We supply handling equipment to machine builders, who hang it over their machines so that one operator can load parts of mixed weight.
We need an overhead rigid-arm load balancer with a hook, and a bracket to hang it from our test post.

1. Carry 65 kg at the hook, and follow the operator's hand up and down from empty to full load without resetting.
2. Reach at least 2.2 m from the turning axis at every height, and come in to 1.0 m. Lift at least 1.5 m. The hook must not swing as on a rope.
3. With the hanging face 4.2 m above the floor, the lowered hook must come within 300 mm of the floor without touching it.
4. Customers' steelwork offers four M16 on a 350 mm square. Our post takes M16 in two columns 640 mm apart, at +130, +35, −60, −930, −990 and −1,050 mm from the hanging face, and in two columns 120 mm apart at the lowest three heights.
5. Turn at least 320° under a free ceiling. On our post, turn at least 270° and stop before striking the bracket. The handle must turn at least once round.
6. Rise at 12 m/min fully loaded and 25 m/min empty.
7. When let go, stay put against an 80 N sideways push at the hook. Loss of mains, air or a hose must not drop the load. Put a stop button at the handle.
8. Supplies are 230 V, 60 W at most, and air at 6.5 bar. Enclosures to IP54.
9. Complete with bracket, weigh no more than 500 kg.
10. We need 150 a year, at a middle price. The maker is a steel fabricator with a machine shop. This volume won't pay for casting tools, and two fitters assemble each unit.

**Design reasoning**

**What the load does to the arm**

The hook carries 65 × 9.81 = 638 N. The worst case for the structure is full reach with the arm level. The worst for the levelling pivots is the bottom of the lift, where the linkage is flattest. I allow about 31 kg for the tool with its handle and 25 kg for the forearm, both to be weighed. With the rest of the arm, the turning axis then sees about 4 kNm.

**Two links and an elbow**

A single beam would carry the hook only on a circle, and the brief wants everything from 1.0 to 2.2 m. A trolley on a boom would cover that, but the operator would push the lifting gear along with the load. I choose a main arm that rises and falls, then an upright elbow and a level forearm.

The main arm is 1,550 mm between pins. The elbow axis lies 200 mm beyond it and the forearm is 950 mm. That gives 2,700 mm with the arm level. At the bottom of the lift, 34.4° down, the arm spans 1,550 × 0.825 = 1,279 mm, so reach is 2,429 mm. At the top it stands only 24.8° up and reaches further.

A levelling link, with its pins 140 mm below the main beam's, keeps the elbow head upright. A rigid tube then carries the hook without swing. The load also acts as a plain weight at the arm's tip, wherever the forearm points.

**Lifting on 60 watts**

Raising 638 N at 0.2 m/s takes 128 W, so the mains cannot lift. Air must. Arm and load amount to about 173 kg at the tip.

- A 100 mm cylinder at 6.5 bar gives 5,105 N. Over levers of 375 and 1,550 mm that balances 126 kg, which is too little.
- A 125 mm cylinder gives 7,977 N and balances 197 kg. Full load should float at about 5.7 bar.

The simple way is to pin the cylinder between head and arm. With these pivots its effective lever would run from 371 to 379 mm over the lift, so the balance would drift by nearly 4 kg. I hang the barrel from a runner on a rail under the arm instead. A hardened track on the runner bears on a roller 375 mm below the arm's pin. Thrust stays parallel to the arm, and its lever shrinks exactly as the load's does. One pressure then balances one hook load at every height. Parts that hang below the arm's pins still upset this by an estimated 2 kg at the ends of the lift, and the controller must correct that from an angle sensor. The price is a rail, two carriages, a yoke and a track, and this is the first place to look if cost must fall. The piston uses 1,525 × 375 / 1,550 = 369 mm of its 395 mm stroke, and the stroke's front end is the upper stop of the lift.

**Pivots and upright bearings**

At the bottom of the lift, the load alone puts 638 × 1.15 / (0.140 × 0.825) = 6.4 kN into beam and link. With weights, thrust and a sideways forearm, I estimate up to 13.7 kN on one root bearing. The pivots therefore use maximum-capacity 30 × 62 × 16 ball bearings with a static rating of 16.3 kN. Service must not replace them with plain 6206 bearings.

The slew spindle is C45, 80 mm at the bearings with a 56 mm bore. At its 78 mm section, 4 kNm gives under 120 MPa. It runs in two 30216 taper rollers. A split collar above the nut catches the machine if the nut fails.

The elbow sees (96 × 0.95 + 25 × 0.475) × 9.81 = 1.0 kNm. Its spindle is 49.9 mm where it enters the forearm, which gives 83 MPa in S355.

**Holding still when let go**

The upright axes need no motors, because the operator pushes them. Each has a disc and a spring-applied caliper of 1,900 N that air releases. At an assumed friction of 0.4, the 365 mm slew disc holds 2 × 0.4 × 1,900 × 0.1655 = 252 Nm. The push needs 80 × 2.7 = 216 Nm. The elbow holds 187 Nm against 76 Nm. Each caliper floats on two shoulder screws, so both pads press alike.

Shut-off and bleed valves close without current, and a burst valve sits on the cylinder's port. The stop button drops a safety relay that cuts all four valves.

**Turning a full circle against a stop**

A fixed stop block takes up part of the circle. A loose drag ring between the fixed and the turning blocks gives that part back, so the slew turns 360°. On the post, a plunger pins the ring and leaves ±153°. A second ring gives the tool 550°.

**Steel that a fabricator can make**

At 150 a year I use sawn hollow section, laser-cut plate and turned bar, welded in jigs. The main beam is 100 × 100 × 3 mm and the forearm 80 × 100 × 3 mm, both S355. In welded pieces the bearing seats are bored after welding, because welding would pull them out of line. Pivot pins are 42CrMo4, toughened and ground. Brake bodies, bearing flanges and the manifold are machined 6061. The cabinet is folded steel sheet and the control box folded aluminium.

The bracket has two 150 mm square beams, their axes 400 mm apart, with a brace under each, all in S235. Cylinder, valves, bearings, rail, load cell, grip sensors and hook are bought.

**Lines through turning joints**

Mains comes down the hollow slew spindle and twists over 760 mm of free cable. Conduit follows the beam and loops under the elbow to a box on the forearm. From there the tool cable goes down through the hollow swivel and twists inside the tool tube. Lift air arches over the arm's root in its own hose.

**Putting it together and keeping it going**

The head, spindle, bearings and drop tube are built on the bench and bolted up as one unit. Arm and link follow, then the runner with its cylinder, the elbow with the forearm, the swivel, the tool and the boxes. Lines go in before the doors close. The hook unit comes off with four screws and a plug. The pivot pins draw out sideways once their end bolts are removed. For the arm's and the link's pins in the head, the valve cabinet must come off first, as it stands 5 mm in front of the bolt heads.

**Check against the brief**

1. Load of 65 kg: met on thrust, by 197 kg against about 173 kg. Strength: not shown beyond the two spindles; arm, welds and bracket need their sums, fatigue included, before release. Following the hand: to be tested.
2. Reach: met, 2,429 mm at the bottom of the lift. Inner limit: met, 906 mm at worst. Lift: met, 1,525 mm, under open steelwork and flat ceilings alike. With a drop tube of 238 mm, the elbow head would meet a flat ceiling after only 1.47 m, which misses the target. The tube is therefore 318 mm long, for 1,472 + 80 = 1,552 mm up to the ceiling, and the cylinder's stroke ends the lift 27 mm short of that. The mains riser and its gland stand 224 mm above the hanging face, so a flat ceiling needs an opening there. No rope swing: met.
3. Lowered hook: met, about 70 mm above the floor.
4. Bolt patterns: met, with M16 clearance holes on a 350 mm square in the ceiling plate, and in columns 640 and 120 mm apart at the post's heights in the frame.
5. Free turn: met, 360°. Handle: met, 550°. On the post the arm turns 306°, and the main beam stops about 84 mm from a brace. Keeping clear of the bracket is missed for the forearm and tool, which can still be pushed against braces or post. Before release for the post, angle sensors on slew and elbow must let the controller close the brakes before either touches; braking distance and the way to back off have to be worked out.
6. Speed: to be tested. Only about 12% of pressure is left to accelerate a full load, so the losses in valves and hose at these speeds must be worked out first.
7. Sideways hold: to be tested, as it rests on the pads' friction. Loss of mains, air or hose: valves are provided, to be tested. There is no lift brake, so a leaking seal would let the load creep down. The manual must forbid leaving a load on the hook. Before any release, the first unit must show how far a full load sinks over a shift with mains and air off. The buyer has to say how much is allowed; beyond that the lift needs a brake, which isn't in the model yet. Stop button: met.
8. Mains: met, as the 24 V side is reckoned at 0.75 A, or 18 W, which leaves 42 W of the 60 W for the power supply's losses. Air: met, as full load floats at 5.7 of 6.5 bar. IP54: to be tested.
9. Mass: met, as the pieces add up to about 446 kg against 500 kg. The 389 kg in the product data is too low and must be corrected, and the first unit must be weighed.
10. Trade: met, without casting tools. Volume, assembly by two fitters and price: not shown; hours, heaviest lifts and costs are still to be worked out.

One tight spot remains. With the forearm folded and the arm at the top, I estimate 34 mm between the forearm and the cylinder's lugs, but only 10 mm at the clip of its conduit. The first unit must confirm it.

The model lacks the angle sensors on slew and elbow.

design.py (build123d, millimetres) builds the pieces and their assembly, and ends with product, the parts list, where each made piece names the folder of its shop programs. Its other words: bodies: what moves as one, the first standing still; joins: how the copies of a body hold; joints: a tree, each at 0 in the pose drawn; stops: copies that meet at the end of a range; loops: pins that close a linkage; followers: pushed along until they touch; springs: their two ends; order: each copy with the way it comes from, and how far; show: about six seconds of the product at work; stands: false if it is held, hung or bolted down; mounted: what a wall, door or bench holds; along: threaded on before the wire is fixed; pushed: stays until it is moved on; carries: the load of its use; yearly: how many are made in a year; spec: the ratings, loads, sizes and flows of such a product; drives: what moves each axis; tools: tool points with their payload; harnesses: wires and cables with their ends, holds and runs, cut to length. Part 1 of 5:

FILE: design.py
"""Overhead rigid-arm air balancer with hook, 65 kg, under the bracket of its stand."""
import math
from contextlib import contextmanager

from build123d import *


# Axes; heights count from the lowered hook
REACH, STROKE, DIP, PAYLOAD = 2700, 1525, 876, 65  # the arm's tip dips that far below its root; the lift ends 27 short of a flat ceiling
CEILING_Z, PIVOT_Z = 4096.5, 3356.5
ARM_L, ELBOW_X = 1550, 200
FORE_L = REACH - ARM_L - ELBOW_X
LINK_DROP, ROLLER_DROP, FORE_DROP = 140, 375, 352
SLEW_TRAVEL, ELBOW_FOLD, SWIVEL_TRAVEL = 360, 161, 550
LIFT_LOW, LIFT_TOP = [math.degrees(math.asin(z / ARM_L)) for z in (-DIP, STROKE - DIP)]
STAND_ANGLE, SLEW_ANGLE, LIFT_ANGLE, ELBOW_ANGLE, SWIVEL_ANGLE = 180, -26, -33, 39, 35
SLEW_MIDDLE = STAND_ANGLE - 180 - SLEW_ANGLE

# Shop standards
CLEAR = {3: 3.4, 4: 4.5, 5: 5.5, 6: 6.6, 8: 9, 10: 11, 12: 13.5, 16: 17.5}
PITCH = {3: 0.5, 4: 0.7, 5: 0.8, 6: 1, 8: 1.25, 10: 1.5, 12: 1.75, 16: 2}
G18, G14, G12 = 9.73, 13.16, 20.96  # ISO 228 pipe threads
PITCH.update({G18: 0.907, G14: 1.337, G12: 1.814})
WELD_PLAY, BEARING_FIT, CUP_FIT = 0.2, 0.02, 0.04
SPINDLE_PLAY = 0.02  # g6: a spindle turns with its load, so its inner rings slide on, and the nut sets them
EDGE_BREAK = 0.3  # on open cut edges; flat plates get it on the mill or in the tumbler, and are drawn square
NUT_HOLE, NUT_HEAD = 9, 1.5  # blind rivet nuts M6, for threads in thin walls

# Stand bracket; x runs from the slew axis to the post
STAND_TUBE, STAND_WALL, STAND_Y = 150, 4, 200
STAND_NOSE, POST_X, CROSS_X = -290, 1230, 660
PAD_W, PAD_T, MAINS_CLIP_Y = 480, 20, 15
PAD_SLOT, PAD_SLOT_Y = (270, 64), 180  # lightening slots between the beams and the ceiling plate
BRACE_X, BRACE_H, BRACE_LEAN = 825, 1110, 16
BRACE_L = BRACE_H / math.cos(math.radians(BRACE_LEAN))
FRAME_W, FRAME_TOP, FRAME_BOTTOM, FRAME_T = 720, 190, -1120, 10
FRAME_WAIST, STAND_RIB, STAND_RIB_Y = 560, (95, 430, 6), 262
SHELF, SUPPLY_CLIP = (180, 570, 10), (-20, -480)
POST_BOLTS = [(s * y, z) for s in (1, -1) for y, rows in ((320, (130, 35, -60, -930, -990, -1050)), (60, (-930, -990, -1050))) for z in rows]

# Drop tube
CEILING_W, CEILING_T, CEILING_PITCH, CEILING_HOLE = 430, 12, 350, 254
DROP_D, DROP_WALL, DROP_L = 273, 8, 318  # the wall, on which the gussets end
RING_T, RING_PCD, RING_LAND, RING_LAND_D = 15, 222, 1, 184
GUSSET = (72, 110, 8)
RISER_D, RISER_WALL, RISER_L = 22, 4, 200
CEILING_EARTH_X, PAD_EARTH_X, BOND_STUD_FOOT = 70, 190, 1

# Brakes
DISC_T, DISC_GAP = 5.6, 20.5
SLEW_DISC, ELBOW_DISC, SWIVEL_DISC = 365, 280, 250
PAD_D, PAD_H, PAD_STUD, PAD_INSET, PAD_LIFT, PAD_PLAY, PAD_SETTING = 30, 8, 20, 17, 0.6, 0.6, 1
BRAKE_W, BRAKE_H, BRAKE_PITCH = 76, 85, 56.5
BODY_L, BODY_T, WING_Y = 122, 14, 51
GUIDE_D, GUIDE_L, GUIDE_BUSH_D, GUIDE_BUSH_L, GUIDE_COUNTERBORE = 10, 20, 14, 16, 17
BRAKE_FLOAT = GUIDE_L - GUIDE_BUSH_L
JAW_H, JAW_NOSE, JAW_BACK = 30, -18, 19
JAW_STEP = DISC_GAP - BRAKE_FLOAT - BODY_T + DISC_T + PAD_PLAY + PAD_H + PAD_SETTING
BRAKE_PORT = (20, -BRAKE_W / 2, 32)
ELBOW_BRAKE_ANGLE, SWIVEL_BRAKE_ANGLE = 20, -100

# Stops and drag rings
SLEW_STOP_R, SWIVEL_STOP_R, STOP_W, STOP_T, STOP_ARC, FINGER_ARC = 105, 52, 20, 8, 32, 22
SLEW_SCREW, SLEW_STOP_SCREWS, SLEW_DISC_SCREWS = 8, 3, 8  # size and counts; they lead the arm's blow on the stop through the disc into the housing
DRAG_T, DRAG_RIM, DRAG_PLAY = 19.6, 15, 1
STOP_ANGLE = (STOP_ARC + FINGER_ARC) / 2
LOCK_R, LOCK_ANGLE, LOCK_PIN, LOCK_HOLE, LOCK_THREAD, LOCK_TRAVEL = 92, 60, 16, 16.5, 24, 12

# Taper roller bearing 30216
SLEW_BEARING_BORE = 80  # bore
SLEW_BEARING_OD = 140  # outside diameter
SLEW_BEARING_T = 28.25  # width in all, back to back
SLEW_BEARING_B = 26  # width of the inner ring
SLEW_BEARING_CW = 22  # width of the outer ring
SLEW_BEARING_RI = 2.5  # inner ring: corner radius at the back, smallest
SLEW_BEARING_RO = 2.0  # outer ring: corner radius at the back, smallest
SLEW_BEARING_ROLLER = 14.1  # roller diameter, middle
SLEW_BEARING_N = 21  # rollers
SLEW_BEARING_ANGLE = 15.996  # outer raceway from the axis
SLEW_BEARING_LEAN = 14.195  # roller axis from the shaft's axis
SLEW_BEARING_APEX = -202.961  # height where the cones meet
SLEW_BEARING_S = 224.28  # from there to the roller's middle

# Taper roller bearing 30210
ELBOW_BEARING_BORE = 50  # bore
ELBOW_BEARING_OD = 90  # outside diameter
ELBOW_BEARING_T = 21.75  # width in all, back to back
ELBOW_BEARING_B = 20  # width of the inner ring
ELBOW_BEARING_CW = 17  # width of the outer ring
ELBOW_BEARING_RI = 1.5  # inner ring: corner radius at the back, smallest
ELBOW_BEARING_RO = 1.5  # outer ring: corner radius at the back, smallest
ELBOW_BEARING_ROLLER = 9.4  # roller diameter, middle
ELBOW_BEARING_N = 20  # rollers
ELBOW_BEARING_ANGLE = 15.996  # outer raceway from the axis
ELBOW_BEARING_LEAN = 14.12  # roller axis from the shaft's axis
ELBOW_BEARING_APEX = -127.99  # height where the cones meet
ELBOW_BEARING_S = 143.474  # from there to the roller's middle

# Slotted spring pin ISO 8752
SPRING_PIN_D = 5  # nominal diameter: that of the drilled hole
SPRING_PIN_L = 28  # length
SPRING_PIN_WALL = 1  # wall thickness
SPRING_PIN_CHAMFER = 1  # length of the tapered ends
SPRING_PIN_SLOT = 0.6  # slot width, fitted

# Bearings and seals: bore, outside, width
SLEW_BEARING, SLEW_SEAL = (SLEW_BEARING_BORE, SLEW_BEARING_OD, SLEW_BEARING_T), (100, 140, 13)
ELBOW_BEARING, ELBOW_SEAL = (ELBOW_BEARING_BORE, ELBOW_BEARING_OD, ELBOW_BEARING_T), (60, 90, 10)
PIVOT_BEARING, SWIVEL_BEARING, ROLLER = (30, 62, 16), (40, 68, 15), (30, 62, 29)
PIVOT_BALLS = 13  # the maximum-capacity type; its filling slots are left off

# Slew; z = 0 is the top of the head
SLEW_D, SLEW_SHOULDER_D, SLEW_L, SLEW_SEAT, SLEW_DISC_PCD = 170, 176, 240, 44, 155
SLEW_Z = DISC_GAP + DISC_T
SLEW_LOW, SLEW_HIGH = SLEW_Z + SLEW_SEAT, SLEW_Z + SLEW_L - SLEW_SEAT
SLEW_RING_H = 17
SPINDLE_FLANGE, SPINDLE_FLANGE_T, SPINDLE_PCD, SPINDLE_PILOT, SPINDLE_BORE = 150, 18, 122, 70, 56
SLEW_THREAD, COLLAR_BORE, COLLAR_D, COLLAR_T, COLLAR_SCREW_X = (265, 288), 68, 156, 15, 50

# Slewing head; the origin is the main arm's pin
HEAD_HALF, HEAD_X, HEAD_TOP, HEAD_BOTTOM, CHEEK_T, TOP_T = 112, 110, 185, -413, 6, 20
CHEEK_TOP = HEAD_TOP - TOP_T
BACK_H, BACK_T, BROW_H = 420, 3, 18
REGULATOR_Z, REGULATOR_PITCH = -205, 70
REGULATOR_SCREWS = [(s * REGULATOR_PITCH / 2, REGULATOR_Z + 35) for s in (1, -1)]
HOSE_CLIP, SENSOR_CLIP, ARCH_CLIPS, ARCH_CLIP_DROP = (62, -70), (0, 40), (35, -35), 7.5
HEAD_EARTH_OUT, HEAD_EARTH_IN = (-70, -60), (30, 105)

# Pivots
PIN_D, PIN_PLAY, BOSS_D, BOSS_GAP, SPACER_D, WASHER_T, LOCK_WASHER_T = 30, 0.02, 40, 2, 38, 4, 2.5
FLANGE_D, FLANGE_T, FLANGE_PILOT, FLANGE_PCD = 100, 12, 72, 86
FLANGE_L = CHEEK_T + FLANGE_T
FLANGE_LIP = FLANGE_L - PIVOT_BEARING[2]
ROLLER_SLEEVE_D = 40

# Main arm and levelling link; x runs along them
BEAM, BEAM_WALL, BEAM_TAIL = 100, 3, 40
LINK, LINK_WALL, LINK_TAIL = 60, 2, 35
CAP_T, SIDE_T, ROD_PIN_X, CYLINDER_DROP = 3, 4, 1135, 325
# The lug's front edge stays behind the folded forearm at the top of the lift
SIDE_OUTLINE = [(130, -209, 10), (ROD_PIN_X - 60, -139, 25), (ROD_PIN_X - 36, -CYLINDER_DROP - 38, 30), (ROD_PIN_X + 40, -CYLINDER_DROP - 38, 30),
                (ROD_PIN_X + 40, -270, 60), (1335, -130, 60), (1350, -30, 10), (195, -104, 10), (195, -25, 5), (130, -25, 5)]
BEAM_CLIPS, BEAM_CLIP_Z = (330, 850, 1290), 20

# Runner; x = 0 is the roller, z = 0 the cylinder's axis
CRADLE_X, CRADLE_L, CRADLE_H, CRADLE_T, CRADLE_R, CRADLE_Z = 550, 880, 66, 3, 4, -181
CRADLE_SCREWS, CRADLE_SCREW_Z = (-310, -80, 150, 380), 51
RAIL_L, RAIL_W, RAIL_H, CARRIAGE_PITCH = 880, 15, 28, 26
RAIL_SCREWS = range(-420, 421, 60)
CARRIAGE_X = (360, 730)
TRACK_W, TRACK_L, TRACK_T, TRACK_Z, TRACK_PITCH, SLOT_L = 36, 134, 12, -8, 114, 88
YOKE_T, YOKE_W, YOKE_CHEEK_T, YOKE_BACK, YOKE_FRONT, TRACK_SEAT_T, BARREL_PIN_X = 12, 60, 6, 15, 130, 15, 105
RUNNER_W, RUNNER_T, RUNNER_SCREW_Y = 50, 40, 16
RUNNER_Z = CYLINDER_DROP + CRADLE_Z - RAIL_H - RUNNER_T

# Lift cylinder, ISO 15552
BORE, CYLINDER_STROKE, CAP_W, CAP_L, CAP_PITCH, ROD_D, ROD_THREAD = 125, 395, 140, 50, 110, 32, 27
CYLINDER_L = 160 + CYLINDER_STROKE
ROD_END_L, ROD_END_W, ROD_NUT_H = 110, 37, 13.5
EYE_L, EYE_FLANGE_T, EYE_GRIP = 50, 20, 10  # swivel flange MP6
CYLINDER_X, YOKE_HALF = BARREL_PIN_X + EYE_L, ROD_END_W / 2
BUFFER_D, BUFFER_L, BUFFER_WASHER_T = 60, 43, 5
AIR_BAR = 6.5
THRUST = AIR_BAR / 10 * math.pi * BORE ** 2 / 4

# Elbow head; z = 0 is the upper pin
ELBOW_HALF, FLOOR_Z, FLOOR_T, BRIDGE_Z = 84, -210, 10, -92
ELBOW_OUTLINE = [(-62, FLOOR_Z + FLOOR_T, 30), (280, FLOOR_Z + FLOOR_T), (280, -45, 10), (155, 62, 10), (-62, 62, 40)]
ELBOW_D, ELBOW_L, ELBOW_SEAT, ELBOW_RING_H = 106, 165, 34, 13
ELBOW_LOW, ELBOW_HIGH = FLOOR_Z + ELBOW_SEAT, FLOOR_Z + ELBOW_L - ELBOW_SEAT
ELBOW_DISC_Z, ELBOW_THREAD, SPINDLE_TIP = FLOOR_Z - DISC_GAP, (-46, -28), (25, 8)
HUB_D, HUB_T, HUB_PCD, HUB_SHOULDER_D = 106, 11, 86, 64
ELBOW_BAR = (20, 40, 3)
ELBOW_STOP_R, STOP_POST_D, STOP_POST_L, TYRE_BORE, TYRE_H, STOP_LUG = 165, 32, 84, 24, 14, (36, 20, 10)

# Forearm and swivel; z = 0 is the forearm's middle
FORE_W, FORE_H, FORE_WALL, FORE_TAIL, STUB_D = 80, 100, 3, 46, 50
NECK_D, NECK_BORE, SWIVEL_D, SWIVEL_TOP, SWIVEL_DISC_Z, BRAKE_PLATE_T = 52, 30, 100, -90, -250, 8
SWIVEL_BOTTOM = SWIVEL_DISC_Z + DISC_GAP + BRAKE_PLATE_T
SWIVEL_HIGH, SWIVEL_THREAD, SWIVEL_NECK, SWIVEL_BORE = -128, (-113, -98), 48, 22
SWIVEL_PCD, BOSS_PCD, ACCESS_HOLE, DOUBLER = 80, 84, 15, (92, 76, 6)
SWIVEL_NUT_H = 9
SWIVEL_SCREW_ANGLES = (37, 143, 217, 323)
BRANCH_X, BRANCH_BOX, BRANCH_HOLE_X, FORE_CLIP = 710, (130, 100, 50), 30, (405, 30)
BRANCH_SCREWS, GROMMET_HOLE = [(x, y) for x in (35, -35) for y in (28, -28)], 20

# Tool; the flange has four M8 on an 80 circle and a spigot of 30
TOOL_FLANGE_D, TOOL_FLANGE_T, TOOL_PILOT = 100, 12, 30
TOOL_FACE = SWIVEL_DISC_Z - DISC_T - TOOL_FLANGE_T
UPPER_TUBE, UPPER_WALL, STEP_T = 50, 2.5, 6
LOWER_TUBE, LOWER_WALL, LOWER_L, FOOT_Z = 60, 4, 520, -1875
UPPER_TOP = TOOL_FACE - TOOL_FLANGE_T
UPPER_L = UPPER_TOP - FOOT_Z - LOWER_L - STEP_T
FRONT_CLIPS, SIDE_CLIPS, TUBE_CLIP_OFFSET = (-850, -1060), (-875, -1030), -12
CABLE_SLOT_Z, CABLE_SLOT = -1270, (100, 20)
CELL_HOUSING_D, CELL_HOUSING_L, CELL_FLANGE_T = 54, 107, 8
CELL_D, CELL_H, CELL_PCD = 48, 15, 38
STEM_D, STEM_HEAD, BALL_BUSH_D, BALL_BUSH_L, BUSH_LIP = 16, (26, 8), 28, 37, 3
BUSH_SPACER_L = CELL_HOUSING_L - BUSH_LIP - 2 * BALL_BUSH_L - 0.2
CELL_FOOT = FOOT_Z - TOOL_FLANGE_T - CELL_HOUSING_L
HOOK_GAP, HOOK_SOCKET, HOOK_PIN, HOOK_PIN_Z, HOOK_FLATS, HOOK_SWIVEL_L, HOOK_SEAT = 1, 26, 8, -12, 34, 50, -141
HOOK_Z = CELL_FOOT - HOOK_GAP
STEM_L = CELL_H + CELL_HOUSING_L + HOOK_GAP
HOOK_PATH = [(0, -62, 10, 10), (5, -82, 10, 9), (22, -103, 12, 9), (27, -130, 12, 9), (0, -153, 12, 9), (-24, -138, 9, 8), (-30, -119, 6, 6), (-35, -103, 3, 3)]

# Handle cage
CAGE_X, CAGE_Y, CAGE_Z, CAGE_W, CAGE_H, CAGE_TUBE, CAGE_WALL = 12, -250, -1389, 520, 950, 22, 2
TEE_D, TEE_L, TEE_REACH, TEE_FLOOR = 30, 44, 62, 15
CLAMP_Z, CLAMP_W, CLAMP_H, CLAMP_T, CLAMP_PITCH = -1410, 100, 92, 10, (72, 64)
PIPE_CLAMP, PIPE_CLAMP_PITCH, PIPE_CLAMP_ROWS = (50, 30, 18), 33, (-31, 0, 31)  # DIN 3015-1, size 3
RAIL_CLAMP_T, RAIL_CLAMP_H, RAIL_CLAMP_REACH, RAIL_CLAMP_NOSE, RAIL_CLAMP_SCREW, SLIT = 20, 34, 45, -27, -19, 2
GRIP_CLAMP_X, STRUT_X, STRUT_W, STRUT_PITCH = -70, 152, 25, 25
STRUT_L = CAGE_H - RAIL_CLAMP_H
# The grip slants back from its clamps, and leaves 53 for a gloved hand beside the cage's upright
GRIP_CLAMP_Y, GRIP_CLAMP_T, GRIP_SCREW_PITCH, GRIP_REACH, GRIP_ANGLE = 26, 30, 18, 182, -15
GRIP_D, GRIP_R, GRIP_INSET, GRIP_SOCKET, GRIP_PIN, GRIP_PIN_INSET = 20, 40, 27, 30, SPRING_PIN_D, 13
GRIP_BLOCK, GRIP_SLEEVE_X, GRIP_SLEEVE_D = (-45, 20, 30, 44), -115, 30
GRIP_H = STRUT_L - 2 * GRIP_INSET
GRIP_LEG = GRIP_REACH + GRIP_SLEEVE_X + GRIP_SOCKET
GRIP_PIN_X = GRIP_SLEEVE_X + GRIP_SOCKET - GRIP_PIN_INSET
PHOTOCELL, PHOTOCELL_AT, PHOTOCELL_ARM_T = (32, 12, 20), (10 - GRIP_REACH, GRIP_D / 2 + 7), 3
POST_TIES = (375, 205, -175, -370)
BUTTON_BOX, BUTTON_LID_H, BUTTON_X, BUTTON_Z, BUTTON_PITCH, BUTTON_HOLE = (70, 160, 40), 20, 203, (300, -325), 37, 22.3
BUTTON_PLATE_T, BUTTON_SPACER, SPACER_L = 10, 45, 25
PRESET, PRESET_Z = (88, 186, 60), 122

# Sheet boxes
SHEET_T, SHEET_R, DOOR_LIP, DOOR_PLAY, CORNER_GAP = 1.5, 1.5, 24, 0.5, 0.3
CABINET, CABINET_Z, CABINET_SPACER = (400, 400, 168), -85, 30
HINGE_Y, HINGE_W, HINGE_T, HINGE_PITCH, HINGE_WALL_Y, HINGE_DOOR_Y = 160, 40, 3, 24, -15, 12
CONTROL_BOX, CONTROL_BOX_Z, BOX_BRACKET = (196, 300, 120), -465, (120, 30, 6)
GASKET_T, GASKET_FREE, DOOR_SCREW_DROP = 3.5, 5, 11
CABINET_SCREWS = [(x, y) for x in (85, -85) for y in (135, -165)]
BOX_SCREWS = [(x, y) for x in (45, -45) for y in (110, -110)]
CONDUIT_ENTRY, MAINS_ENTRY, SENSOR_ENTRY, AIR_ENTRY, CELL_ENTRY = (40, 172), (0, 175), (150, 175), (165, -120), (8, 80)
MOUNT_T, BOARD, BOARD_PITCH = 6, (140, 90, 1.6), (130, 80)
CONTROLLER_AT, TOOL_BOARD_AT, DIN_RAIL_AT, DIN_RAIL_L, EARTH_AT, PILLAR_AT = (95, 40), (-8, 5), (-95, 40), 150, (-45, 172), (84, 0)
DOOR_EARTH_AT, EARTH_NUT_H, INLET_H = (130, -40), 5.2, 34
MANIFOLD, MANIFOLD_AT, GALLERY_D, GALLERY_Z = (220, 74, 35), (-10, -120), 9, 13
MANIFOLD_SCREWS = [(x, y) for x in (102, -102) for y in (31, -31)]
VALVES = {"Brake valve": (54, 22), "Proportional valve": (19, 44), "Shut-off valve": (-21, 36), "Bleed valve": (-53, 22)}  # place, width
SUPPLY_GALLERY_L, LIFT_GALLERY_L, PORT_D, CROSSING_X, CROSSING_D, CROSSING_L = 96, 93, 6.5, -3, 11.8, 41
VALVE_L, VALVE_H, VALVE_SCREW_Y, INLET_X, SENSOR_X = 50, 42, 18, 82, -82
EXHAUST_D, EXHAUST_X, EXHAUST_Y, EXHAUST_PIPE_L, PIPE_THREAD_L, PORT_THREAD_L = 10, 10, -20, 70, 8, 13
EXHAUST_PORTS = {"Brake valve": (-7, 3.5), "Proportional valve": (12, PORT_D), "Bleed valve": (7, 3.5)}  # place on the valve, diameter

X, Y, Z = Vector(1, 0, 0), Vector(0, 1, 0), Vector(0, 0, 1)
CUT = Mode.SUBTRACT

# Holes in the walls of the sheet boxes: outward way, place along the wall, height above the back, diameter
CABINET_WALLS = {"isolator": (-X, 135, 105, 22.3), "lift hose": (-X, -120, 32, 20.3), "brake hose": (X, 120, 110, 16.3), "door earth": (X, 30, 100, 6),
                 "head earth": (X, 0, 40, 6), "exhaust": (-Y, MANIFOLD_AT[0] + EXHAUST_X, SHEET_T + MOUNT_T + GALLERY_Z, GROMMET_HOLE)}
CONTROL_BOX_WALLS = {"tool cable": (-Y, 2, 50, 20.3), "cage lines": (-Y, 34, 62, 20.3), "plug": (-X, 112, 38, 22.3)}
CABINET_DOOR_SCREWS = [(way, y) for way in (Y, -Y) for y in (130, -130)]
CONTROL_DOOR_SCREWS = [(-X, 105), (-X, -105)]

# Drillings from the manifold's sides: outward way, place along the side, diameter, depth
GALLERIES = [(X, 0, GALLERY_D, SUPPLY_GALLERY_L), (-X, 0, GALLERY_D, LIFT_GALLERY_L), (Y, CROSSING_X, CROSSING_D, CROSSING_L),
             *[(way, EXHAUST_Y, EXHAUST_D, MANIFOLD[0] / 2 + 1) for way in (X, -X)], (-Y, EXHAUST_X, CROSSING_D, MANIFOLD[1] / 2 + EXHAUST_Y + 2)]


# Features that many pieces share

def frame(origin=(0, 0, 0), z=Z, x=None):
    """A place with its own z and x."""
    return Location(Plane(origin, x_dir=x or (Y if abs(z.X) > 0.9 else X), z_dir=z))


def polar(radius, angle):
    return radius * math.cos(math.radians(angle)), radius * math.sin(math.radians(angle))


def circle_of(diameter, count, start=0):
    return [polar(diameter / 2, start + 360 * k / count) for k in range(count)]


def corners(x_pitch, y_pitch):
    return [(i * x_pitch / 2, j * y_pitch / 2) for i in (1, -1) for j in (1, -1)]


def outline(points, plane=Plane.XY):
    """A sketch through corners (x, y) or (x, y, radius)."""
    if sum(a[0] * b[1] - a[1] * b[0] for a, b in zip(points, points[1:] + points[:1])) < 0:
        points = points[::-1]
    with BuildSketch(plane) as sketch:
        Polygon(*[p[:2] for p in points], align=None)
        for x, y, radius in (p for p in points if len(p) == 3):
            fillet(sketch.vertices().sort_by_distance((x, y, 0))[0], radius)
    return sketch.sketch


def slab(width, height, z0, z1, radius=0, at=(0, 0), mode=Mode.ADD):
    """A rectangle with rounded corners, extruded from z0 to z1."""
    with BuildSketch(Plane((*at, z0))) as sketch:
        RectangleRounded(width, height, radius) if radius else Rectangle(width, height)
    extrude(sketch.sketch, z1 - z0, mode=mode)


def boss(diameter, start, way, length, mode=Mode.ADD):
    with Locations(frame(start, way)):
        Cylinder(diameter / 2, length, align=(Align.CENTER, Align.CENTER, Align.MIN), mode=mode)


def bore(diameter, start, way, depth):
    boss(diameter, start, way, depth, CUT)


def disc(diameter, z0, z1, at=((0, 0),), mode=Mode.ADD):
    with Locations(*[(x, y, (z0 + z1) / 2) for x, y in at]):
        Cylinder(diameter / 2, abs(z1 - z0), mode=mode)


def holes(diameter, at=((0, 0),), z=0):
    """Through holes along z."""
    with Locations((0, 0, z)), Locations(*at):
        Hole(diameter / 2)


def countersinks(screw, at, top):
    """Through holes for ISO 10642 screws."""
    with Locations(*[(x, y, top) for x, y in at]):
        CounterSinkHole(CLEAR[screw] / 2, 1.12 * screw, counter_sink_angle=90)


def hexagon(flats, z0, z1, mode=Mode.ADD):
    with BuildSketch(Plane.XY.offset(z0)) as sketch:
        RegularPolygon(flats / 2, 6, major_radius=False)
    extrude(sketch.sketch, z1 - z0, mode=mode)


def contour(start, steps, inside=False, edge=0.5):
    """The (radius, z) line of diameters that follow each other, each (diameter, to z), with a lead-in chamfer on every open edge."""
    way, line = -1 if inside else 1, []
    for k, (diameter, end) in enumerate(steps):
        r = diameter / 2
        before, after = (not 0 <= n < len(steps) or way * (diameter - steps[n][0]) > 2 * edge for n in (k - 1, k + 1))
        line += [(r - way * edge, start), (r, start + edge)] if before else [(r, start)]
        line += [(r, end - edge), (r - way * edge, end)] if after else [(r, end)]
        start = end
    return line


def turned(start, outside, inside=(), edge=0.5):
    """Revolves outer and inner diameters about z."""
    hollow = contour(start, inside, True, edge) if inside else [(0, start), (0, outside[-1][1])]
    revolve(outline(contour(start, outside, False, edge) + hollow[::-1], Plane.XZ), Axis.Z)


def box_tube(width, height, wall, z0, z1):
    """EN 10219 hollow section along z; the sawn ends are broken by hand."""
    slab(width, height, z0, z1, 2 * wall)
    chamfer(edges().filter_by(Plane.XY), EDGE_BREAK)
    slab(width - 2 * wall, height - 2 * wall, z0, z1, wall, mode=CUT)


def fork_holes(disc_d, angle):
    return [Vector(disc_d / 2 - PAD_INSET, y).rotate(Axis.Z, angle) for y in (WING_Y, -WING_Y)]


def brake_fork(disc_d, angle, thickness):
    """The two prongs of a plate that guide a brake, either side of its cylinder."""
    r, turn = disc_d / 2 - PAD_INSET, Plane.XY.rotated((0, 0, angle))
    half, gap = BODY_L / 2 + 2, BRAKE_W / 2 + 1
    extrude(outline([(0, -half), (r + 16, -half, 6), (r + 16, half, 6), (0, half)], turn), thickness)
    extrude(outline([(r - gap, -gap, 4), (r + 40, -gap), (r + 40, gap), (r - gap, gap, 4)], turn), thickness, mode=CUT)
    holes(GUIDE_BUSH_D, fork_holes(disc_d, angle))


def sector(inner, outer, arc, thickness):
    """Part of a ring, with its middle on x."""
    section = outline([(inner, 0), (outer, 0), (outer, thickness), (inner, thickness)], Plane.XZ.rotated((0, 0, -arc / 2)))
    revolve(section, Axis.Z, arc)


def stop_screws(radius, count, middle=0):
    return [polar(radius, middle + STOP_ARC * ((k + 0.5) / count - 0.5)) for k in range(count)]


def wall_place(size, way, along, height):
    """On the outside of a box's wall, with z outward."""
    return frame((way.X * size[0] / 2, along, height) if way.X else (along, way.Y * size[1] / 2, height), way)


def folded_channel(width, height, thickness, radius, plane, length):
    """A U of sheet that stands on the plane's x axis."""
    half, inner = width / 2, width / 2 - thickness
    section = [(-half, height), (-half, 0, radius + thickness), (half, 0, radius + thickness), (half, height),
               (inner, height), (inner, thickness, radius), (-inner, thickness, radius), (-inner, height)]
    extrude(outline(section, plane), length / 2, both=True)


def tray(size, wall_holes):
    """A back with four folded walls; their outer edges are broken by hand, on the blank."""
    width, height, depth = size
    bend = SHEET_R + SHEET_T
    folded_channel(width, depth, SHEET_T, SHEET_R, Plane.XZ, height - 2 * bend)
    folded_channel(height, depth, SHEET_T, SHEET_R, Plane.YZ, width - 2 * bend)
    for s in (1, -1):
        slab(SHEET_T, height - 2 * (SHEET_T + CORNER_GAP), bend + SHEET_T, depth, at=(s * (width - SHEET_T) / 2, 0))
        slab(width - 2 * (SHEET_T + CORNER_GAP), SHEET_T, bend + SHEET_T, depth, at=(0, s * (height - SHEET_T) / 2))
    walls = [faces().sort_by(axis)[side] for axis in (Axis.X, Axis.Y) for side in (0, -1)]
    chamfer([rim for wall in walls for rim in wall.edges() if rim.center().Z > depth / 2], EDGE_BREAK)
    for way, along, z, diameter in wall_holes:
        bore(diameter, wall_place(size, way, along, z).position, -way, SHEET_T)


def door_size(size):
    return size[0] + 2 * (SHEET_T + DOOR_PLAY), size[1] + 2 * (SHEET_T + DOOR_PLAY), DOOR_LIP


# Stand bracket

def make_stand_beam():
    with BuildPart() as p:
        box_tube(STAND_TUBE, STAND_TUBE, STAND_WALL, 0, POST_X - STAND_NOSE)
        bore(8, (0, STAND_TUBE / 2, 100), -Y, STAND_WALL)  # vent
    return p.part


def make_stand_cross_tube():
    with BuildPart() as p:
        box_tube(STAND_TUBE, STAND_TUBE, STAND_WALL, 0, 2 * STAND_Y - STAND_TUBE)
        bore(NUT_HOLE, (0, STAND_TUBE / 2, STAND_Y - STAND_TUBE / 2 - MAINS_CLIP_Y), -Y, STAND_WALL)  # vent, then the mains clip's nut
    return p.part


def make_stand_brace():
    with BuildPart() as p:
        box_tube(STAND_TUBE, STAND_TUBE, STAND_WALL, -50, BRACE_L + 50)
        level = Z.rotate(Axis.Y, BRACE_LEAN)
        split(bisect_by=Plane((0, 0, 0), z_dir=level), keep=Keep.TOP)
        split(bisect_by=Plane((0, 0, BRACE_L), z_dir=level), keep=Keep.BOTTOM)
        bore(8, (STAND_TUBE / 2, 0, 300), -X, STAND_WALL)  # vent
    return p.part


def make_stand_cap():
    with BuildPart() as p:
        slab(STAND_TUBE - STAND_WALL, STAND_TUBE - STAND_WALL, 0, CAP_T, 6)
    return p.part


def make_stand_pad():
    with BuildPart() as p:
        slab(PAD_W, PAD_W, 0, PAD_T, 20)
        holes(CEILING_HOLE)
        with BuildSketch(), Locations((0, PAD_SLOT_Y), (0, -PAD_SLOT_Y)):
            SlotOverall(*PAD_SLOT)
        extrude(amount=PAD_T, mode=CUT)
        holes(16, corners(CEILING_PITCH, CEILING_PITCH))
    return p.part


def make_stand_shelf():
    with BuildPart() as p:
        slab(*SHELF[:2], 0, SHELF[2], 3)
        holes(CLEAR[6], [(0, STAND_Y), (0, -STAND_Y)])  # they drain the braces, and hold the plate on the mill
    return p.part


def make_stand_frame():
    with BuildPart() as p:
        slab(FRAME_W, FRAME_TOP - FRAME_BOTTOM, 0, FRAME_T, 10, at=(0, (FRAME_TOP + FRAME_BOTTOM) / 2))
        for width, middle in ((FRAME_WAIST - 90, -265), (FRAME_W - 180, -715)):
            slab(width, 330, 0, FRAME_T, 20, at=(0, middle), mode=CUT)
        for s in (1, -1):
            slab(FRAME_W - FRAME_WAIST, 320, 0, FRAME_T, 20, at=(s * FRAME_W / 2, -300), mode=CUT)
        holes(CLEAR[16], POST_BOLTS)
        holes(6, [SUPPLY_CLIP])
    return p.part


def make_stand_rib():
    width, height, thickness = STAND_RIB
    with BuildPart() as p:
        extrude(outline([(10, 0), (width, 0), (width, -10), (10, -height), (0, -height), (0, -10)]), thickness)
    return p.part


# Drop tube and slew

def make_ceiling_plate():
    with BuildPart() as p:
        slab(CEILING_W, CEILING_W, 0, CEILING_T, 30)
        with BuildSketch() as windows:  # the bar between them carries the mains riser
            Circle(CEILING_HOLE / 2)
            Rectangle(CEILING_W, 44, mode=CUT)
            fillet(windows.vertices(), 8)
        extrude(amount=CEILING_T, mode=CUT)
        holes(CLEAR[16], corners(CEILING_PITCH, CEILING_PITCH))
        holes(16)
    return p.part


def make_mains_riser():
    """Holds the gland up, so that the slew twists 760 of cable; M16 x 1.5"""
    with BuildPart() as p:
        disc(RISER_D, 0, RISER_L)
        holes(RISER_D - 2 * RISER_WALL)
        bore(16, (0, 0, RISER_L), -Z, 12)
    return p.part


def make_drop_tube():
    with BuildPart() as p:
        disc(DROP_D, 0, DROP_L)
        holes(DROP_D - 2 * DROP_WALL)
    return p.part


def make_gusset():
    width, height, thickness = GUSSET
    with BuildPart() as p:
        extrude(outline([(10, 0), (width, 0), (width, -8), (8, -height), (0, -height), (0, -10)]), thickness)
    return p.part


def make_tube_ring():
    with BuildPart() as p:
        disc(DROP_D, 0, RING_T)
        holes(SLEW_D + 16)
        holes(CLEAR[12], circle_of(RING_PCD, 8, 22.5))
    return p.part


def make_housing_flange():
    """The housing's shoulder hangs on the land."""
    with BuildPart() as p:
        disc(DROP_D, 0, RING_T)
        disc(RING_LAND_D, RING_T, RING_T + RING_LAND)
        holes(SLEW_D + WELD_PLAY)
        holes(12, circle_of(RING_PCD, 8, 22.5))
    return p.part


SLEW_SHOULDER_Z = CEILING_Z - CEILING_T - DROP_L - RING_T + RING_LAND - PIVOT_Z - HEAD_TOP - SLEW_Z


def make_slew_housing():
    seat = SLEW_BEARING[1] - CUP_FIT
    with BuildPart() as p:
        turned(0, [(SLEW_D, SLEW_SHOULDER_Z), (SLEW_SHOULDER_D, SLEW_L)], [(seat, SLEW_SEAT), (SLEW_BEARING[1] - 10, SLEW_L - SLEW_SEAT), (seat, SLEW_L)], 1)
        disc(SLEW_SCREW, 0, 16, circle_of(SLEW_DISC_PCD, SLEW_DISC_SCREWS), CUT)
    return p.part


def make_slew_spindle():
    """Hollow, for the mains cable; M80 x 2 for the nut, and above it the catch collar's groove"""
    seat, _, width = SLEW_BEARING
    start, end = SLEW_THREAD
    with BuildPart() as p:
        turned(-6, [(SPINDLE_PILOT - 0.05, 0), (SPINDLE_FLANGE, SPINDLE_FLANGE_T), (SLEW_SEAL[0], SLEW_LOW - width), (seat - SPINDLE_PLAY, SLEW_LOW), (seat - 2, SLEW_HIGH),
                    (seat - SPINDLE_PLAY, start - 5), (seat - 3.5, start), (seat, end), (COLLAR_BORE, end + COLLAR_T + 1), (seat - 4, end + 26)], [(SPINDLE_BORE, end + 26)])
        holes(12, circle_of(SPINDLE_PCD, 8, 22.5))
    return p.part


def ring(outside, inside, length, edge=0.5):
    with BuildPart() as p:
        turned(0, [(outside, length)], [(inside, length)], edge)
    return p.part


def make_slew_seal_ring():
    return ring(SLEW_SEAL[0], SLEW_BEARING[0] + 0.1, SLEW_RING_H)


def make_catch_collar():
    """One of two halves; they land on the housing if the nut lets go"""
    with BuildPart() as p:
        disc(COLLAR_D, 0, COLLAR_T)
        holes(COLLAR_BORE)
        split(bisect_by=Plane((0, 1, 0), z_dir=Y))
        slab(60, 80, 0, COLLAR_T, 4, at=(COLLAR_SCREW_X + 20, 56), mode=CUT)
        bore(CLEAR[6], (COLLAR_SCREW_X, 1, COLLAR_T / 2), Y, 15)
        bore(6, (-COLLAR_SCREW_X, 1, COLLAR_T / 2), Y, 18)
    return p.part


def make_slew_disc():
    """z = DISC_T is its underside."""
    with BuildPart() as p:
        disc(SLEW_DISC, 0, DISC_T)
        holes(SLEW_BEARING[1] - 10)
        countersinks(SLEW_SCREW, circle_of(SLEW_DISC_PCD, SLEW_DISC_SCREWS), DISC_T)
        with Locations(Rot(180, 0, 0)):
            countersinks(SLEW_SCREW, stop_screws(SLEW_STOP_R, SLEW_STOP_SCREWS), 0)
    return p.part


def stop_block(radius, screws, size=6):
    with BuildPart() as p:
        sector(radius - STOP_W / 2, radius + STOP_W / 2, STOP_ARC, STOP_T)
        if screws:
            holes(size, stop_screws(radius, screws))
    return p.part


def make_head_stop():
    return stop_block(SLEW_STOP_R, 0)


def make_slew_stop():
    return stop_block(SLEW_STOP_R, SLEW_STOP_SCREWS, SLEW_SCREW)


def make_swivel_stop():
    return stop_block(SWIVEL_STOP_R, 2)


def drag_ring(shaft, stop_radius, lock=False):
    """Loose on the spindle; the fixed stop carries its finger along until it meets a turning stop"""
    with BuildPart() as p:
        disc(shaft + DRAG_PLAY + 2 * DRAG_RIM, 0, DRAG_T)
        sector(shaft / 2, stop_radius + STOP_W / 2, FINGER_ARC, DRAG_T)
        holes(shaft + DRAG_PLAY)
        if lock:
            holes(LOCK_HOLE, [(LOCK_R, 0)])
    return p.part


def make_slew_drag_ring():
    return drag_ring(SPINDLE_FLANGE, SLEW_STOP_R, lock=True)


def make_swivel_drag_ring():
    return drag_ring(SWIVEL_NECK, SWIVEL_STOP_R)


SLEW_DRAG = SLEW_TRAVEL / 2 - 180 + STOP_ANGLE
SWIVEL_DRAG = SWIVEL_TRAVEL / 2 - 180 + STOP_ANGLE
SLEW_LIMITS = [LOCK_ANGLE + s * (SLEW_DRAG + STOP_ANGLE) for s in (1, -1)]
SWIVEL_LIMITS = [s * (SWIVEL_DRAG + STOP_ANGLE) for s in (1, -1)]
SWIVEL_SCREWS = [polar(BOSS_PCD / 2, a) for a in SWIVEL_SCREW_ANGLES]
SWIVEL_DISC_SCREWS = [polar(SWIVEL_PCD / 2, a) for a in (65, 115, 245, 295)]
FLANGE_SCREWS = circle_of(FLANGE_PCD, 4, 45)


# Slewing head

def make_head_top():
    with BuildPart() as p:
        slab(2 * HEAD_X + 10, 2 * (HEAD_HALF + CHEEK_T + 7), 0, TOP_T, 10)
        brake_fork(SLEW_DISC, 180, TOP_T)
        for at in fork_holes(SLEW_DISC, 180):
            bore(GUIDE_COUNTERBORE, at, Z, TOP_T - GUIDE_BUSH_L)
        holes(LOCK_THREAD, [polar(LOCK_R, LOCK_ANGLE)])
        holes(SPINDLE_PILOT)
        holes(CLEAR[12], circle_of(SPINDLE_PCD, 8, 22.5))
        for y in ARCH_CLIPS:
            bore(6, (HEAD_X + 5, y, TOP_T - ARCH_CLIP_DROP), -X, 9)
    return p.part


def pivot_seats():
    for z in (0, -LINK_DROP):
        holes(FLANGE_PILOT, [(0, z)])
        holes(6, [(x, z + y) for x, y in FLANGE_SCREWS])


def head_cheek():
    extrude(outline([(-HEAD_X, CHEEK_TOP), (-HEAD_X, HEAD_BOTTOM + 70, 20), (-45, HEAD_BOTTOM, 20), (HEAD_X, HEAD_BOTTOM, 25), (HEAD_X, CHEEK_TOP)]), CHEEK_T)
    pivot_seats()
    holes(ROLLER_SLEEVE_D, [(0, -ROLLER_DROP)])


def make_sensor_cheek():
    with BuildPart() as p:
        head_cheek()
        holes(6, [HOSE_CLIP])
    return p.part


def make_cabinet_cheek():
    with BuildPart() as p:
        head_cheek()
        holes(6, [(-x, y + CABINET_Z) for x, y in CABINET_SCREWS])
        slab(84, 46, 0, CHEEK_T, 15, at=(-CONDUIT_ENTRY[0] / 2 - 3, CONDUIT_ENTRY[1] + CABINET_Z), mode=CUT)  # cable way
    return p.part


def make_head_back():
    with BuildPart() as p:
        slab(2 * HEAD_HALF, BACK_H, 0, BACK_T, at=(0, CHEEK_TOP - BACK_H / 2))
        holes(NUT_HOLE, [*REGULATOR_SCREWS, SENSOR_CLIP])
    return p.part


def make_head_brow():
    with BuildPart() as p:
        slab(2 * HEAD_HALF, BROW_H, 0, CHEEK_T)
    return p.part


# Pivots

def make_bearing_flange():
    with BuildPart() as p:
        turned(0, [(FLANGE_PILOT - 0.04, CHEEK_T), (FLANGE_D, FLANGE_L)], [(55, FLANGE_LIP), (PIVOT_BEARING[1] - BEARING_FIT, FLANGE_L)])
        holes(CLEAR[6], FLANGE_SCREWS)
    return p.part


def pin(half):
    """Half a millimetre short at each end, so that the end washers clamp what is on it."""
    with BuildPart() as p:
        turned(0.5 - half, [(PIN_D - PIN_PLAY, half - 0.5)], edge=1)
        for s in (1, -1):
            bore(10, (0, 0, s * (half - 0.5)), -s * Z, 22)
    return p.part


def make_root_pin():
    return pin(HEAD_HALF + FLANGE_L)


def make_tip_pin():
    return pin(ELBOW_HALF + FLANGE_L)


def make_rod_pin():
    return pin(BEAM / 2 + SIDE_T)


def make_barrel_pin():
    return pin(YOKE_HALF + YOKE_CHEEK_T)


def make_root_boss():
    return ring(BOSS_D, PIN_D, 2 * (HEAD_HALF - BOSS_GAP))


def make_tip_boss():
    return ring(BOSS_D, PIN_D, 2 * (ELBOW_HALF - BOSS_GAP))


def make_pivot_spacer():
    """Drawn at its nominal length; it is faced to the gap that the weldments leave"""
    return ring(SPACER_D, PIN_D + 0.2, BOSS_GAP + FLANGE_LIP, 0.3)


def make_rod_spacer():
    return ring(SPACER_D, PIN_D + 0.2, (BEAM - ROD_END_W) / 2, 0.3)


def make_end_washer():
    with BuildPart() as p:
        disc(SPACER_D, 0, WASHER_T)
        holes(CLEAR[10])
    return p.part


def make_roller_sleeve():
    """z = 0 is the inner face of the cheek; its end is faced to suit the welded head"""
    with BuildPart() as p:
        turned(ROLLER[2] / 2 - HEAD_HALF, [(ROLLER_SLEEVE_D - 0.04, CHEEK_T), (52, FLANGE_L)], [(PIN_D, FLANGE_L)])
    return p.part


# Main arm and levelling link; in tubes z runs along the arm and y points up

def make_main_beam():
    with BuildPart() as p:
        box_tube(BEAM, BEAM, BEAM_WALL, -BEAM_TAIL, ARM_L + BEAM_TAIL)
        for z in (0, ARM_L):
            bore(BOSS_D, (-BEAM / 2, 0, z), X, BEAM)
        for z in BEAM_CLIPS:
            bore(NUT_HOLE, (-BEAM / 2, BEAM_CLIP_Z, z), X, BEAM_WALL)
    return p.part


def make_beam_cap():
    with BuildPart() as p:
        slab(BEAM - BEAM_WALL, BEAM - BEAM_WALL, 0, CAP_T, 6)
    return p.part


def make_side_plate():
    with BuildPart() as p:
        extrude(outline(SIDE_OUTLINE), SIDE_T)
        holes(PIN_D, [(ROD_PIN_X, -CYLINDER_DROP)])
        holes(CLEAR[6], [(CRADLE_X + x, CRADLE_Z + CRADLE_SCREW_Z) for x in CRADLE_SCREWS])
    return p.part


def make_levelling_link():
    with BuildPart() as p:
        box_tube(LINK, LINK, LINK_WALL, -LINK_TAIL, ARM_L + LINK_TAIL)
        for z in (0, ARM_L):
            bore(BOSS_D, (-LINK / 2, 0, z), X, LINK)
    return p.part


# Runner

def make_cradle():
    with BuildPart() as p:
        folded_channel(BEAM, CRADLE_H, CRADLE_T, CRADLE_R, Plane.YZ, CRADLE_L)
        chamfer(p.faces().filter_by(Axis.X).edges(), EDGE_BREAK)  # the open ends; by hand, on the blank
        holes(CLEAR[5], [(x, 0) for x in RAIL_SCREWS])
        for x in CRADLE_SCREWS:
            bore(8.7, (x, -BEAM / 2, CRADLE_SCREW_Z), Y, BEAM)  # for clinch nuts M6
    return p.part


RUNNER_SCREWS = [(x, s * RUNNER_SCREW_Y) for x in (YOKE_BACK + 13, YOKE_FRONT - 13) for s in (1, -1)]
CARRIAGE_SCREWS = [(at + x, y) for at in CARRIAGE_X for x, y in corners(CARRIAGE_PITCH, CARRIAGE_PITCH)]
TRACK_SCREWS = [(0, s * TRACK_PITCH / 2) for s in (1, -1)]


def make_runner():
    """Carries only the yoke, and leads the roller's moment into the carriages."""
    front = CARRIAGE_X[1] + 25
    with BuildPart() as p:
        slab(front - YOKE_BACK, RUNNER_W, 0, RUNNER_T, at=((front + YOKE_BACK) / 2, 0))
        holes(CLEAR[8], RUNNER_SCREWS)
        holes(CLEAR[4], CARRIAGE_SCREWS)
    return p.part


def make_yoke_plate():
    with BuildPart() as p:
        slab(YOKE_FRONT - YOKE_BACK, YOKE_W, 0, YOKE_T, 3, at=((YOKE_FRONT + YOKE_BACK) / 2, 0))
        holes(8, RUNNER_SCREWS)
    return p.part


def make_yoke_cheek():
    """The slot lies square to the runner's travel and keeps the roller at its track; its upper end lies past the buffer's whole stroke."""
    top = RUNNER_Z - YOKE_T
    with BuildPart() as p:
        extrude(outline([(-38, -92, 25), (62, -92, 10), (YOKE_FRONT, -25, 10), (YOKE_FRONT, top), (YOKE_BACK - 1, top), (YOKE_BACK - 1, top + 10), (-38, top + 10, 25)]), YOKE_CHEEK_T)
        with BuildSketch(Plane((0.5, TRACK_Z, 0))):
            SlotCenterToCenter(SLOT_L, ROLLER_SLEEVE_D + 2, rotation=90)
        extrude(amount=YOKE_CHEEK_T, mode=CUT)
        holes(PIN_D, [(BARREL_PIN_X, 0)])
    return p.part


def make_track_seat():
    with BuildPart() as p:
        slab(2 * YOKE_HALF, 2 * (RUNNER_Z - YOKE_T - TRACK_Z), 0, TRACK_SEAT_T)
        holes(6, TRACK_SCREWS)
    return p.part


def make_track():
    with BuildPart() as p:
        slab(TRACK_W, TRACK_L, 0, TRACK_T)
        countersinks(6, TRACK_SCREWS, TRACK_T)
    return p.part


# Elbow

STOP_POSTS = [polar(ELBOW_STOP_R, s * (ELBOW_FOLD + math.degrees(math.asin((STOP_POST_D + STOP_LUG[2]) / 2 / ELBOW_STOP_R)))) for s in (-1, 1)]


def make_elbow_cheek():
    with BuildPart() as p:
        extrude(outline(ELBOW_OUTLINE), CHEEK_T)
        pivot_seats()
    return p.part


def make_elbow_floor():
    with BuildPart() as p:
        slab(200, 2 * (ELBOW_HALF + CHEEK_T + 6), 0, FLOOR_T, 8, at=(-15, 0))
        slab(80, 116, 0, FLOOR_T, 15, at=(22 - ELBOW_STOP_R, 0))
        brake_fork(ELBOW_DISC, ELBOW_BRAKE_ANGLE, FLOOR_T)
        holes(CLEAR[12], STOP_POSTS)
        holes(ELBOW_D + WELD_PLAY)
    return p.part


def make_elbow_bridge():
    with BuildPart() as p:
        slab(150, 2 * ELBOW_HALF, 0, CHEEK_T, at=(4, 0))
        holes(ELBOW_D + WELD_PLAY)
    return p.part


def make_elbow_bar():
    with BuildPart() as p:
        box_tube(*ELBOW_BAR, 0, 2 * ELBOW_HALF)
        bore(4.5, (-ELBOW_BAR[0] / 2, 0, 25), X, ELBOW_BAR[2])  # vent
    return p.part


def make_stop_post():
    with BuildPart() as p:
        turned(-STOP_POST_L, [(TYRE_BORE, TYRE_H - STOP_POST_L), (STOP_POST_D, 0)])
        bore(12, (0, 0, 0), -Z, 24)
    return p.part


def make_stop_lug():
    """On the forearm; it meets a post at each end of the fold"""
    length, height, thickness = STOP_LUG
    with BuildPart() as p:
        extrude(outline([(-length / 2, 0), (length / 2, 0), (length / 2, height, 5), (-length / 2, height, 5)]), thickness)
    return p.part


def make_elbow_housing():
    seat = ELBOW_BEARING[1] - CUP_FIT
    with BuildPart() as p:
        turned(0, [(ELBOW_D, ELBOW_L)], [(seat, ELBOW_SEAT), (ELBOW_BEARING[1] - 8, ELBOW_L - ELBOW_SEAT), (seat, ELBOW_L)], 1)
    return p.part


def make_elbow_spindle():
    """Welded through the forearm; M50 x 1.5 for the nut."""
    seat, _, width = ELBOW_BEARING
    start, end = ELBOW_THREAD
    with BuildPart() as p:
        turned(-FORE_DROP - FORE_H / 2 - 8, [(STUB_D - 0.1, FORE_H / 2 - FORE_DROP), (HUB_SHOULDER_D, ELBOW_DISC_Z - DISC_T - HUB_T), (ELBOW_SEAL[0], ELBOW_LOW - width),
                                             (seat - SPINDLE_PLAY, ELBOW_LOW), (seat - 2, ELBOW_HIGH), (seat - SPINDLE_PLAY, start - 4), (seat - 3, start), (seat, end), SPINDLE_TIP])
    return p.part


def make_elbow_seal_ring():
    return ring(ELBOW_SEAL[0], ELBOW_BEARING[0] + 0.1, ELBOW_RING_H)


def make_disc_hub():
    with BuildPart() as p:
        disc(HUB_D, 0, HUB_T)
        holes(ELBOW_SEAL[0] + WELD_PLAY)
        holes(6, circle_of(HUB_PCD, 6, 30))
    return p.part


def make_elbow_disc():
    with BuildPart() as p:
        disc(ELBOW_DISC, 0, DISC_T)
        holes(ELBOW_SEAL[0] + 0.5)
        countersinks(6, circle_of(HUB_PCD, 6, 30), DISC_T)
    return p.part

# Forearm and swivel

def make_forearm():
    with BuildPart() as p:
        box_tube(FORE_W, FORE_H, FORE_WALL, -FORE_TAIL, FORE_L + FORE_TAIL)
        bore(STUB_D, (0, -FORE_H / 2, 0), Y, FORE_H)
        bore(NECK_BORE, (0, -FORE_H / 2, FORE_L), Y, FORE_H)  # the tool cable is led down from above
        for x, y in SWIVEL_SCREWS:  # the driver's way to the swivel's screws
            bore(ACCESS_HOLE, (y, -FORE_H / 2, FORE_L + x), Y, FORE_H)
        for diameter, (x, z) in [(NUT_HOLE, FORE_CLIP), (GROMMET_HOLE, (BRANCH_X + BRANCH_HOLE_X, 0)), *[(NUT_HOLE, (BRANCH_X + x, z)) for x, z in BRANCH_SCREWS]]:
            bore(diameter, (-FORE_W / 2, z, x), X, FORE_WALL)
    return p.part


def make_forearm_cap():
    with BuildPart() as p:
        slab(FORE_W - FORE_WALL, FORE_H - FORE_WALL, 0, CAP_T, 6)
    return p.part


def make_forearm_doubler():
    """Leads the tool's moment into the forearm's side walls"""
    with BuildPart() as p:
        slab(*DOUBLER[:2], 0, DOUBLER[2], 6)
        holes(NECK_BORE)
        holes(ACCESS_HOLE, SWIVEL_SCREWS)
    return p.part


def make_swivel_boss():
    top = -FORE_H / 2 - DOUBLER[2]
    with BuildPart() as p:
        turned(SWIVEL_TOP - 3, [(SWIVEL_BEARING[1] - 0.1, SWIVEL_TOP), (SWIVEL_D, SWIVEL_TOP + 10), (NECK_D, top)], [(NECK_BORE, top)])
        holes(CLEAR[8], SWIVEL_SCREWS, SWIVEL_TOP)
    return p.part


def make_swivel_housing():
    _, seat, width = SWIVEL_BEARING
    with BuildPart() as p:
        turned(SWIVEL_BOTTOM, [(SWIVEL_D, SWIVEL_TOP)], [(seat - BEARING_FIT, SWIVEL_BOTTOM + width), (seat - 8, SWIVEL_HIGH), (seat - BEARING_FIT, SWIVEL_TOP)])
        disc(8, SWIVEL_TOP - 23, SWIVEL_TOP, SWIVEL_SCREWS, CUT)
        disc(6, SWIVEL_BOTTOM, SWIVEL_BOTTOM + 18, circle_of(SWIVEL_PCD, 4), CUT)
    return p.part


def make_swivel_spindle():
    """Hollow, for the tool cable; M40 x 1.5 for the nut."""
    seat, _, width = SWIVEL_BEARING
    start, end = SWIVEL_THREAD
    with BuildPart() as p:
        turned(TOOL_FACE - 4, [(TOOL_PILOT - 0.05, TOOL_FACE), (TOOL_FLANGE_D, TOOL_FACE + TOOL_FLANGE_T), (SWIVEL_NECK, SWIVEL_BOTTOM),
                               (seat - SPINDLE_PLAY, SWIVEL_BOTTOM + width + 1), (seat - 2, SWIVEL_HIGH - 1), (seat - SPINDLE_PLAY, start - 3),
                               (seat - 2.5, start), (seat, end)], [(SWIVEL_BORE, end)])
        holes(8, circle_of(SWIVEL_PCD, 4), TOOL_FACE)
        holes(6, SWIVEL_DISC_SCREWS, TOOL_FACE)
    return p.part


def make_swivel_disc():
    with BuildPart() as p:
        disc(SWIVEL_DISC, 0, DISC_T)
        holes(SWIVEL_NECK + 0.5)
        countersinks(6, SWIVEL_DISC_SCREWS, DISC_T)
        with Locations(Rot(180, 0, 0)):
            countersinks(6, [at for angle in SWIVEL_LIMITS for at in stop_screws(SWIVEL_STOP_R, 2, angle)], 0)
    return p.part


def make_brake_plate():
    with BuildPart() as p:
        disc(BODY_L + 6, 0, BRAKE_PLATE_T)
        brake_fork(SWIVEL_DISC, SWIVEL_BRAKE_ANGLE, BRAKE_PLATE_T)
        holes(SWIVEL_NECK + 8)
        countersinks(6, stop_screws(SWIVEL_STOP_R, 2, SWIVEL_ANGLE + 180), BRAKE_PLATE_T)
        with Locations(Rot(180, 0, 0)):
            countersinks(6, circle_of(SWIVEL_PCD, 4), 0)
    return p.part


# Brakes

BRAKE_OUTER, BRAKE_INNER = corners(BRAKE_PITCH, BRAKE_PITCH)[:2], corners(BRAKE_PITCH, BRAKE_PITCH)[2:]
BRAKE_GUIDES = [(0, WING_Y), (0, -WING_Y)]


def make_brake_body():
    """z = 0 carries the cylinder; the bore guides the moving pad and takes its drag."""
    with BuildPart() as p:
        slab(BRAKE_W, BODY_L, 0, BODY_T)
        holes(PAD_D)
        holes(CLEAR[8], BRAKE_OUTER + BRAKE_INNER)
        disc(14, BODY_T - 9, BODY_T, BRAKE_INNER, CUT)
        holes(8, BRAKE_GUIDES)
    return p.part


def make_brake_jaw():
    with BuildPart() as p:
        section = [(JAW_NOSE, 0), (BRAKE_W / 2, 0), (BRAKE_W / 2, JAW_H), (JAW_BACK, JAW_H), (JAW_BACK, JAW_H - JAW_STEP), (JAW_NOSE, JAW_H - JAW_STEP)]
        extrude(outline(section, Plane.XZ), BRAKE_W / 2, both=True)
        holes(CLEAR[8], BRAKE_OUTER)
        holes(10)
    return p.part


# Tool

def make_tool_flange():
    with BuildPart() as p:
        disc(TOOL_FLANGE_D, 0, TOOL_FLANGE_T)
        holes(TOOL_PILOT)
        holes(CLEAR[8], circle_of(SWIVEL_PCD, 4))
    return p.part


def make_upper_tube():
    with BuildPart() as p:
        box_tube(UPPER_TUBE, UPPER_TUBE, UPPER_WALL, -UPPER_L, 0)
        with BuildSketch(Plane((0, -UPPER_TUBE / 2, CABLE_SLOT_Z - UPPER_TOP), x_dir=Z, z_dir=Y)):
            SlotOverall(*CABLE_SLOT)
        extrude(amount=UPPER_WALL, mode=CUT)
        bore(GROMMET_HOLE, (CELL_ENTRY[0], -UPPER_TUBE / 2, CONTROL_BOX_Z + CELL_ENTRY[1] - UPPER_TOP), Y, UPPER_WALL)  # load cell's cable
        for front, side in zip(FRONT_CLIPS, SIDE_CLIPS):
            bore(NUT_HOLE, (TUBE_CLIP_OFFSET, -UPPER_TUBE / 2, front - UPPER_TOP), Y, UPPER_WALL)
            bore(NUT_HOLE, (UPPER_TUBE / 2, TUBE_CLIP_OFFSET, side - UPPER_TOP), -X, UPPER_WALL)
    return p.part


def make_step_plate():
    """Both tubes butt against it."""
    with BuildPart() as p:
        slab(LOWER_TUBE - LOWER_WALL, LOWER_TUBE - LOWER_WALL, 0, STEP_T, 6)
        slab(UPPER_TUBE - 8, UPPER_TUBE - 8, 0, STEP_T, 4, mode=CUT)
    return p.part


def make_lower_tube():
    with BuildPart() as p:
        box_tube(LOWER_TUBE, LOWER_TUBE, LOWER_WALL, 0, LOWER_L)
    return p.part


def make_foot_flange():
    with BuildPart() as p:
        disc(TOOL_FLANGE_D, 0, TOOL_FLANGE_T)
        holes(CELL_D + 2)
        holes(8, circle_of(SWIVEL_PCD, 4))
    return p.part


def make_box_bracket():
    with BuildPart() as p:
        slab(*BOX_BRACKET[:2], 0, BOX_BRACKET[2], 5)
        holes(6, [(x, 0) for x, _ in BOX_SCREWS[::2]])
    return p.part


CELL_SCREWS = circle_of(CELL_PCD, 4)


def make_cell_housing():
    """The load cell is screwed on its top; two ball bushes in its bore take side force and bending off the cell."""
    with BuildPart() as p:
        turned(0, [(38, 20), (CELL_HOUSING_D, CELL_HOUSING_L - CELL_FLANGE_T), (TOOL_FLANGE_D - 2, CELL_HOUSING_L)], [(BALL_BUSH_D - 4, BUSH_LIP), (BALL_BUSH_D, CELL_HOUSING_L)])
        holes(CLEAR[8], circle_of(SWIVEL_PCD, 4))
        disc(3, CELL_HOUSING_L - 9, CELL_HOUSING_L, CELL_SCREWS, CUT)
    return p.part


def make_bush_spacer():
    return ring(BALL_BUSH_D - 0.2, BALL_BUSH_D - 5, BUSH_SPACER_L, 0.3)
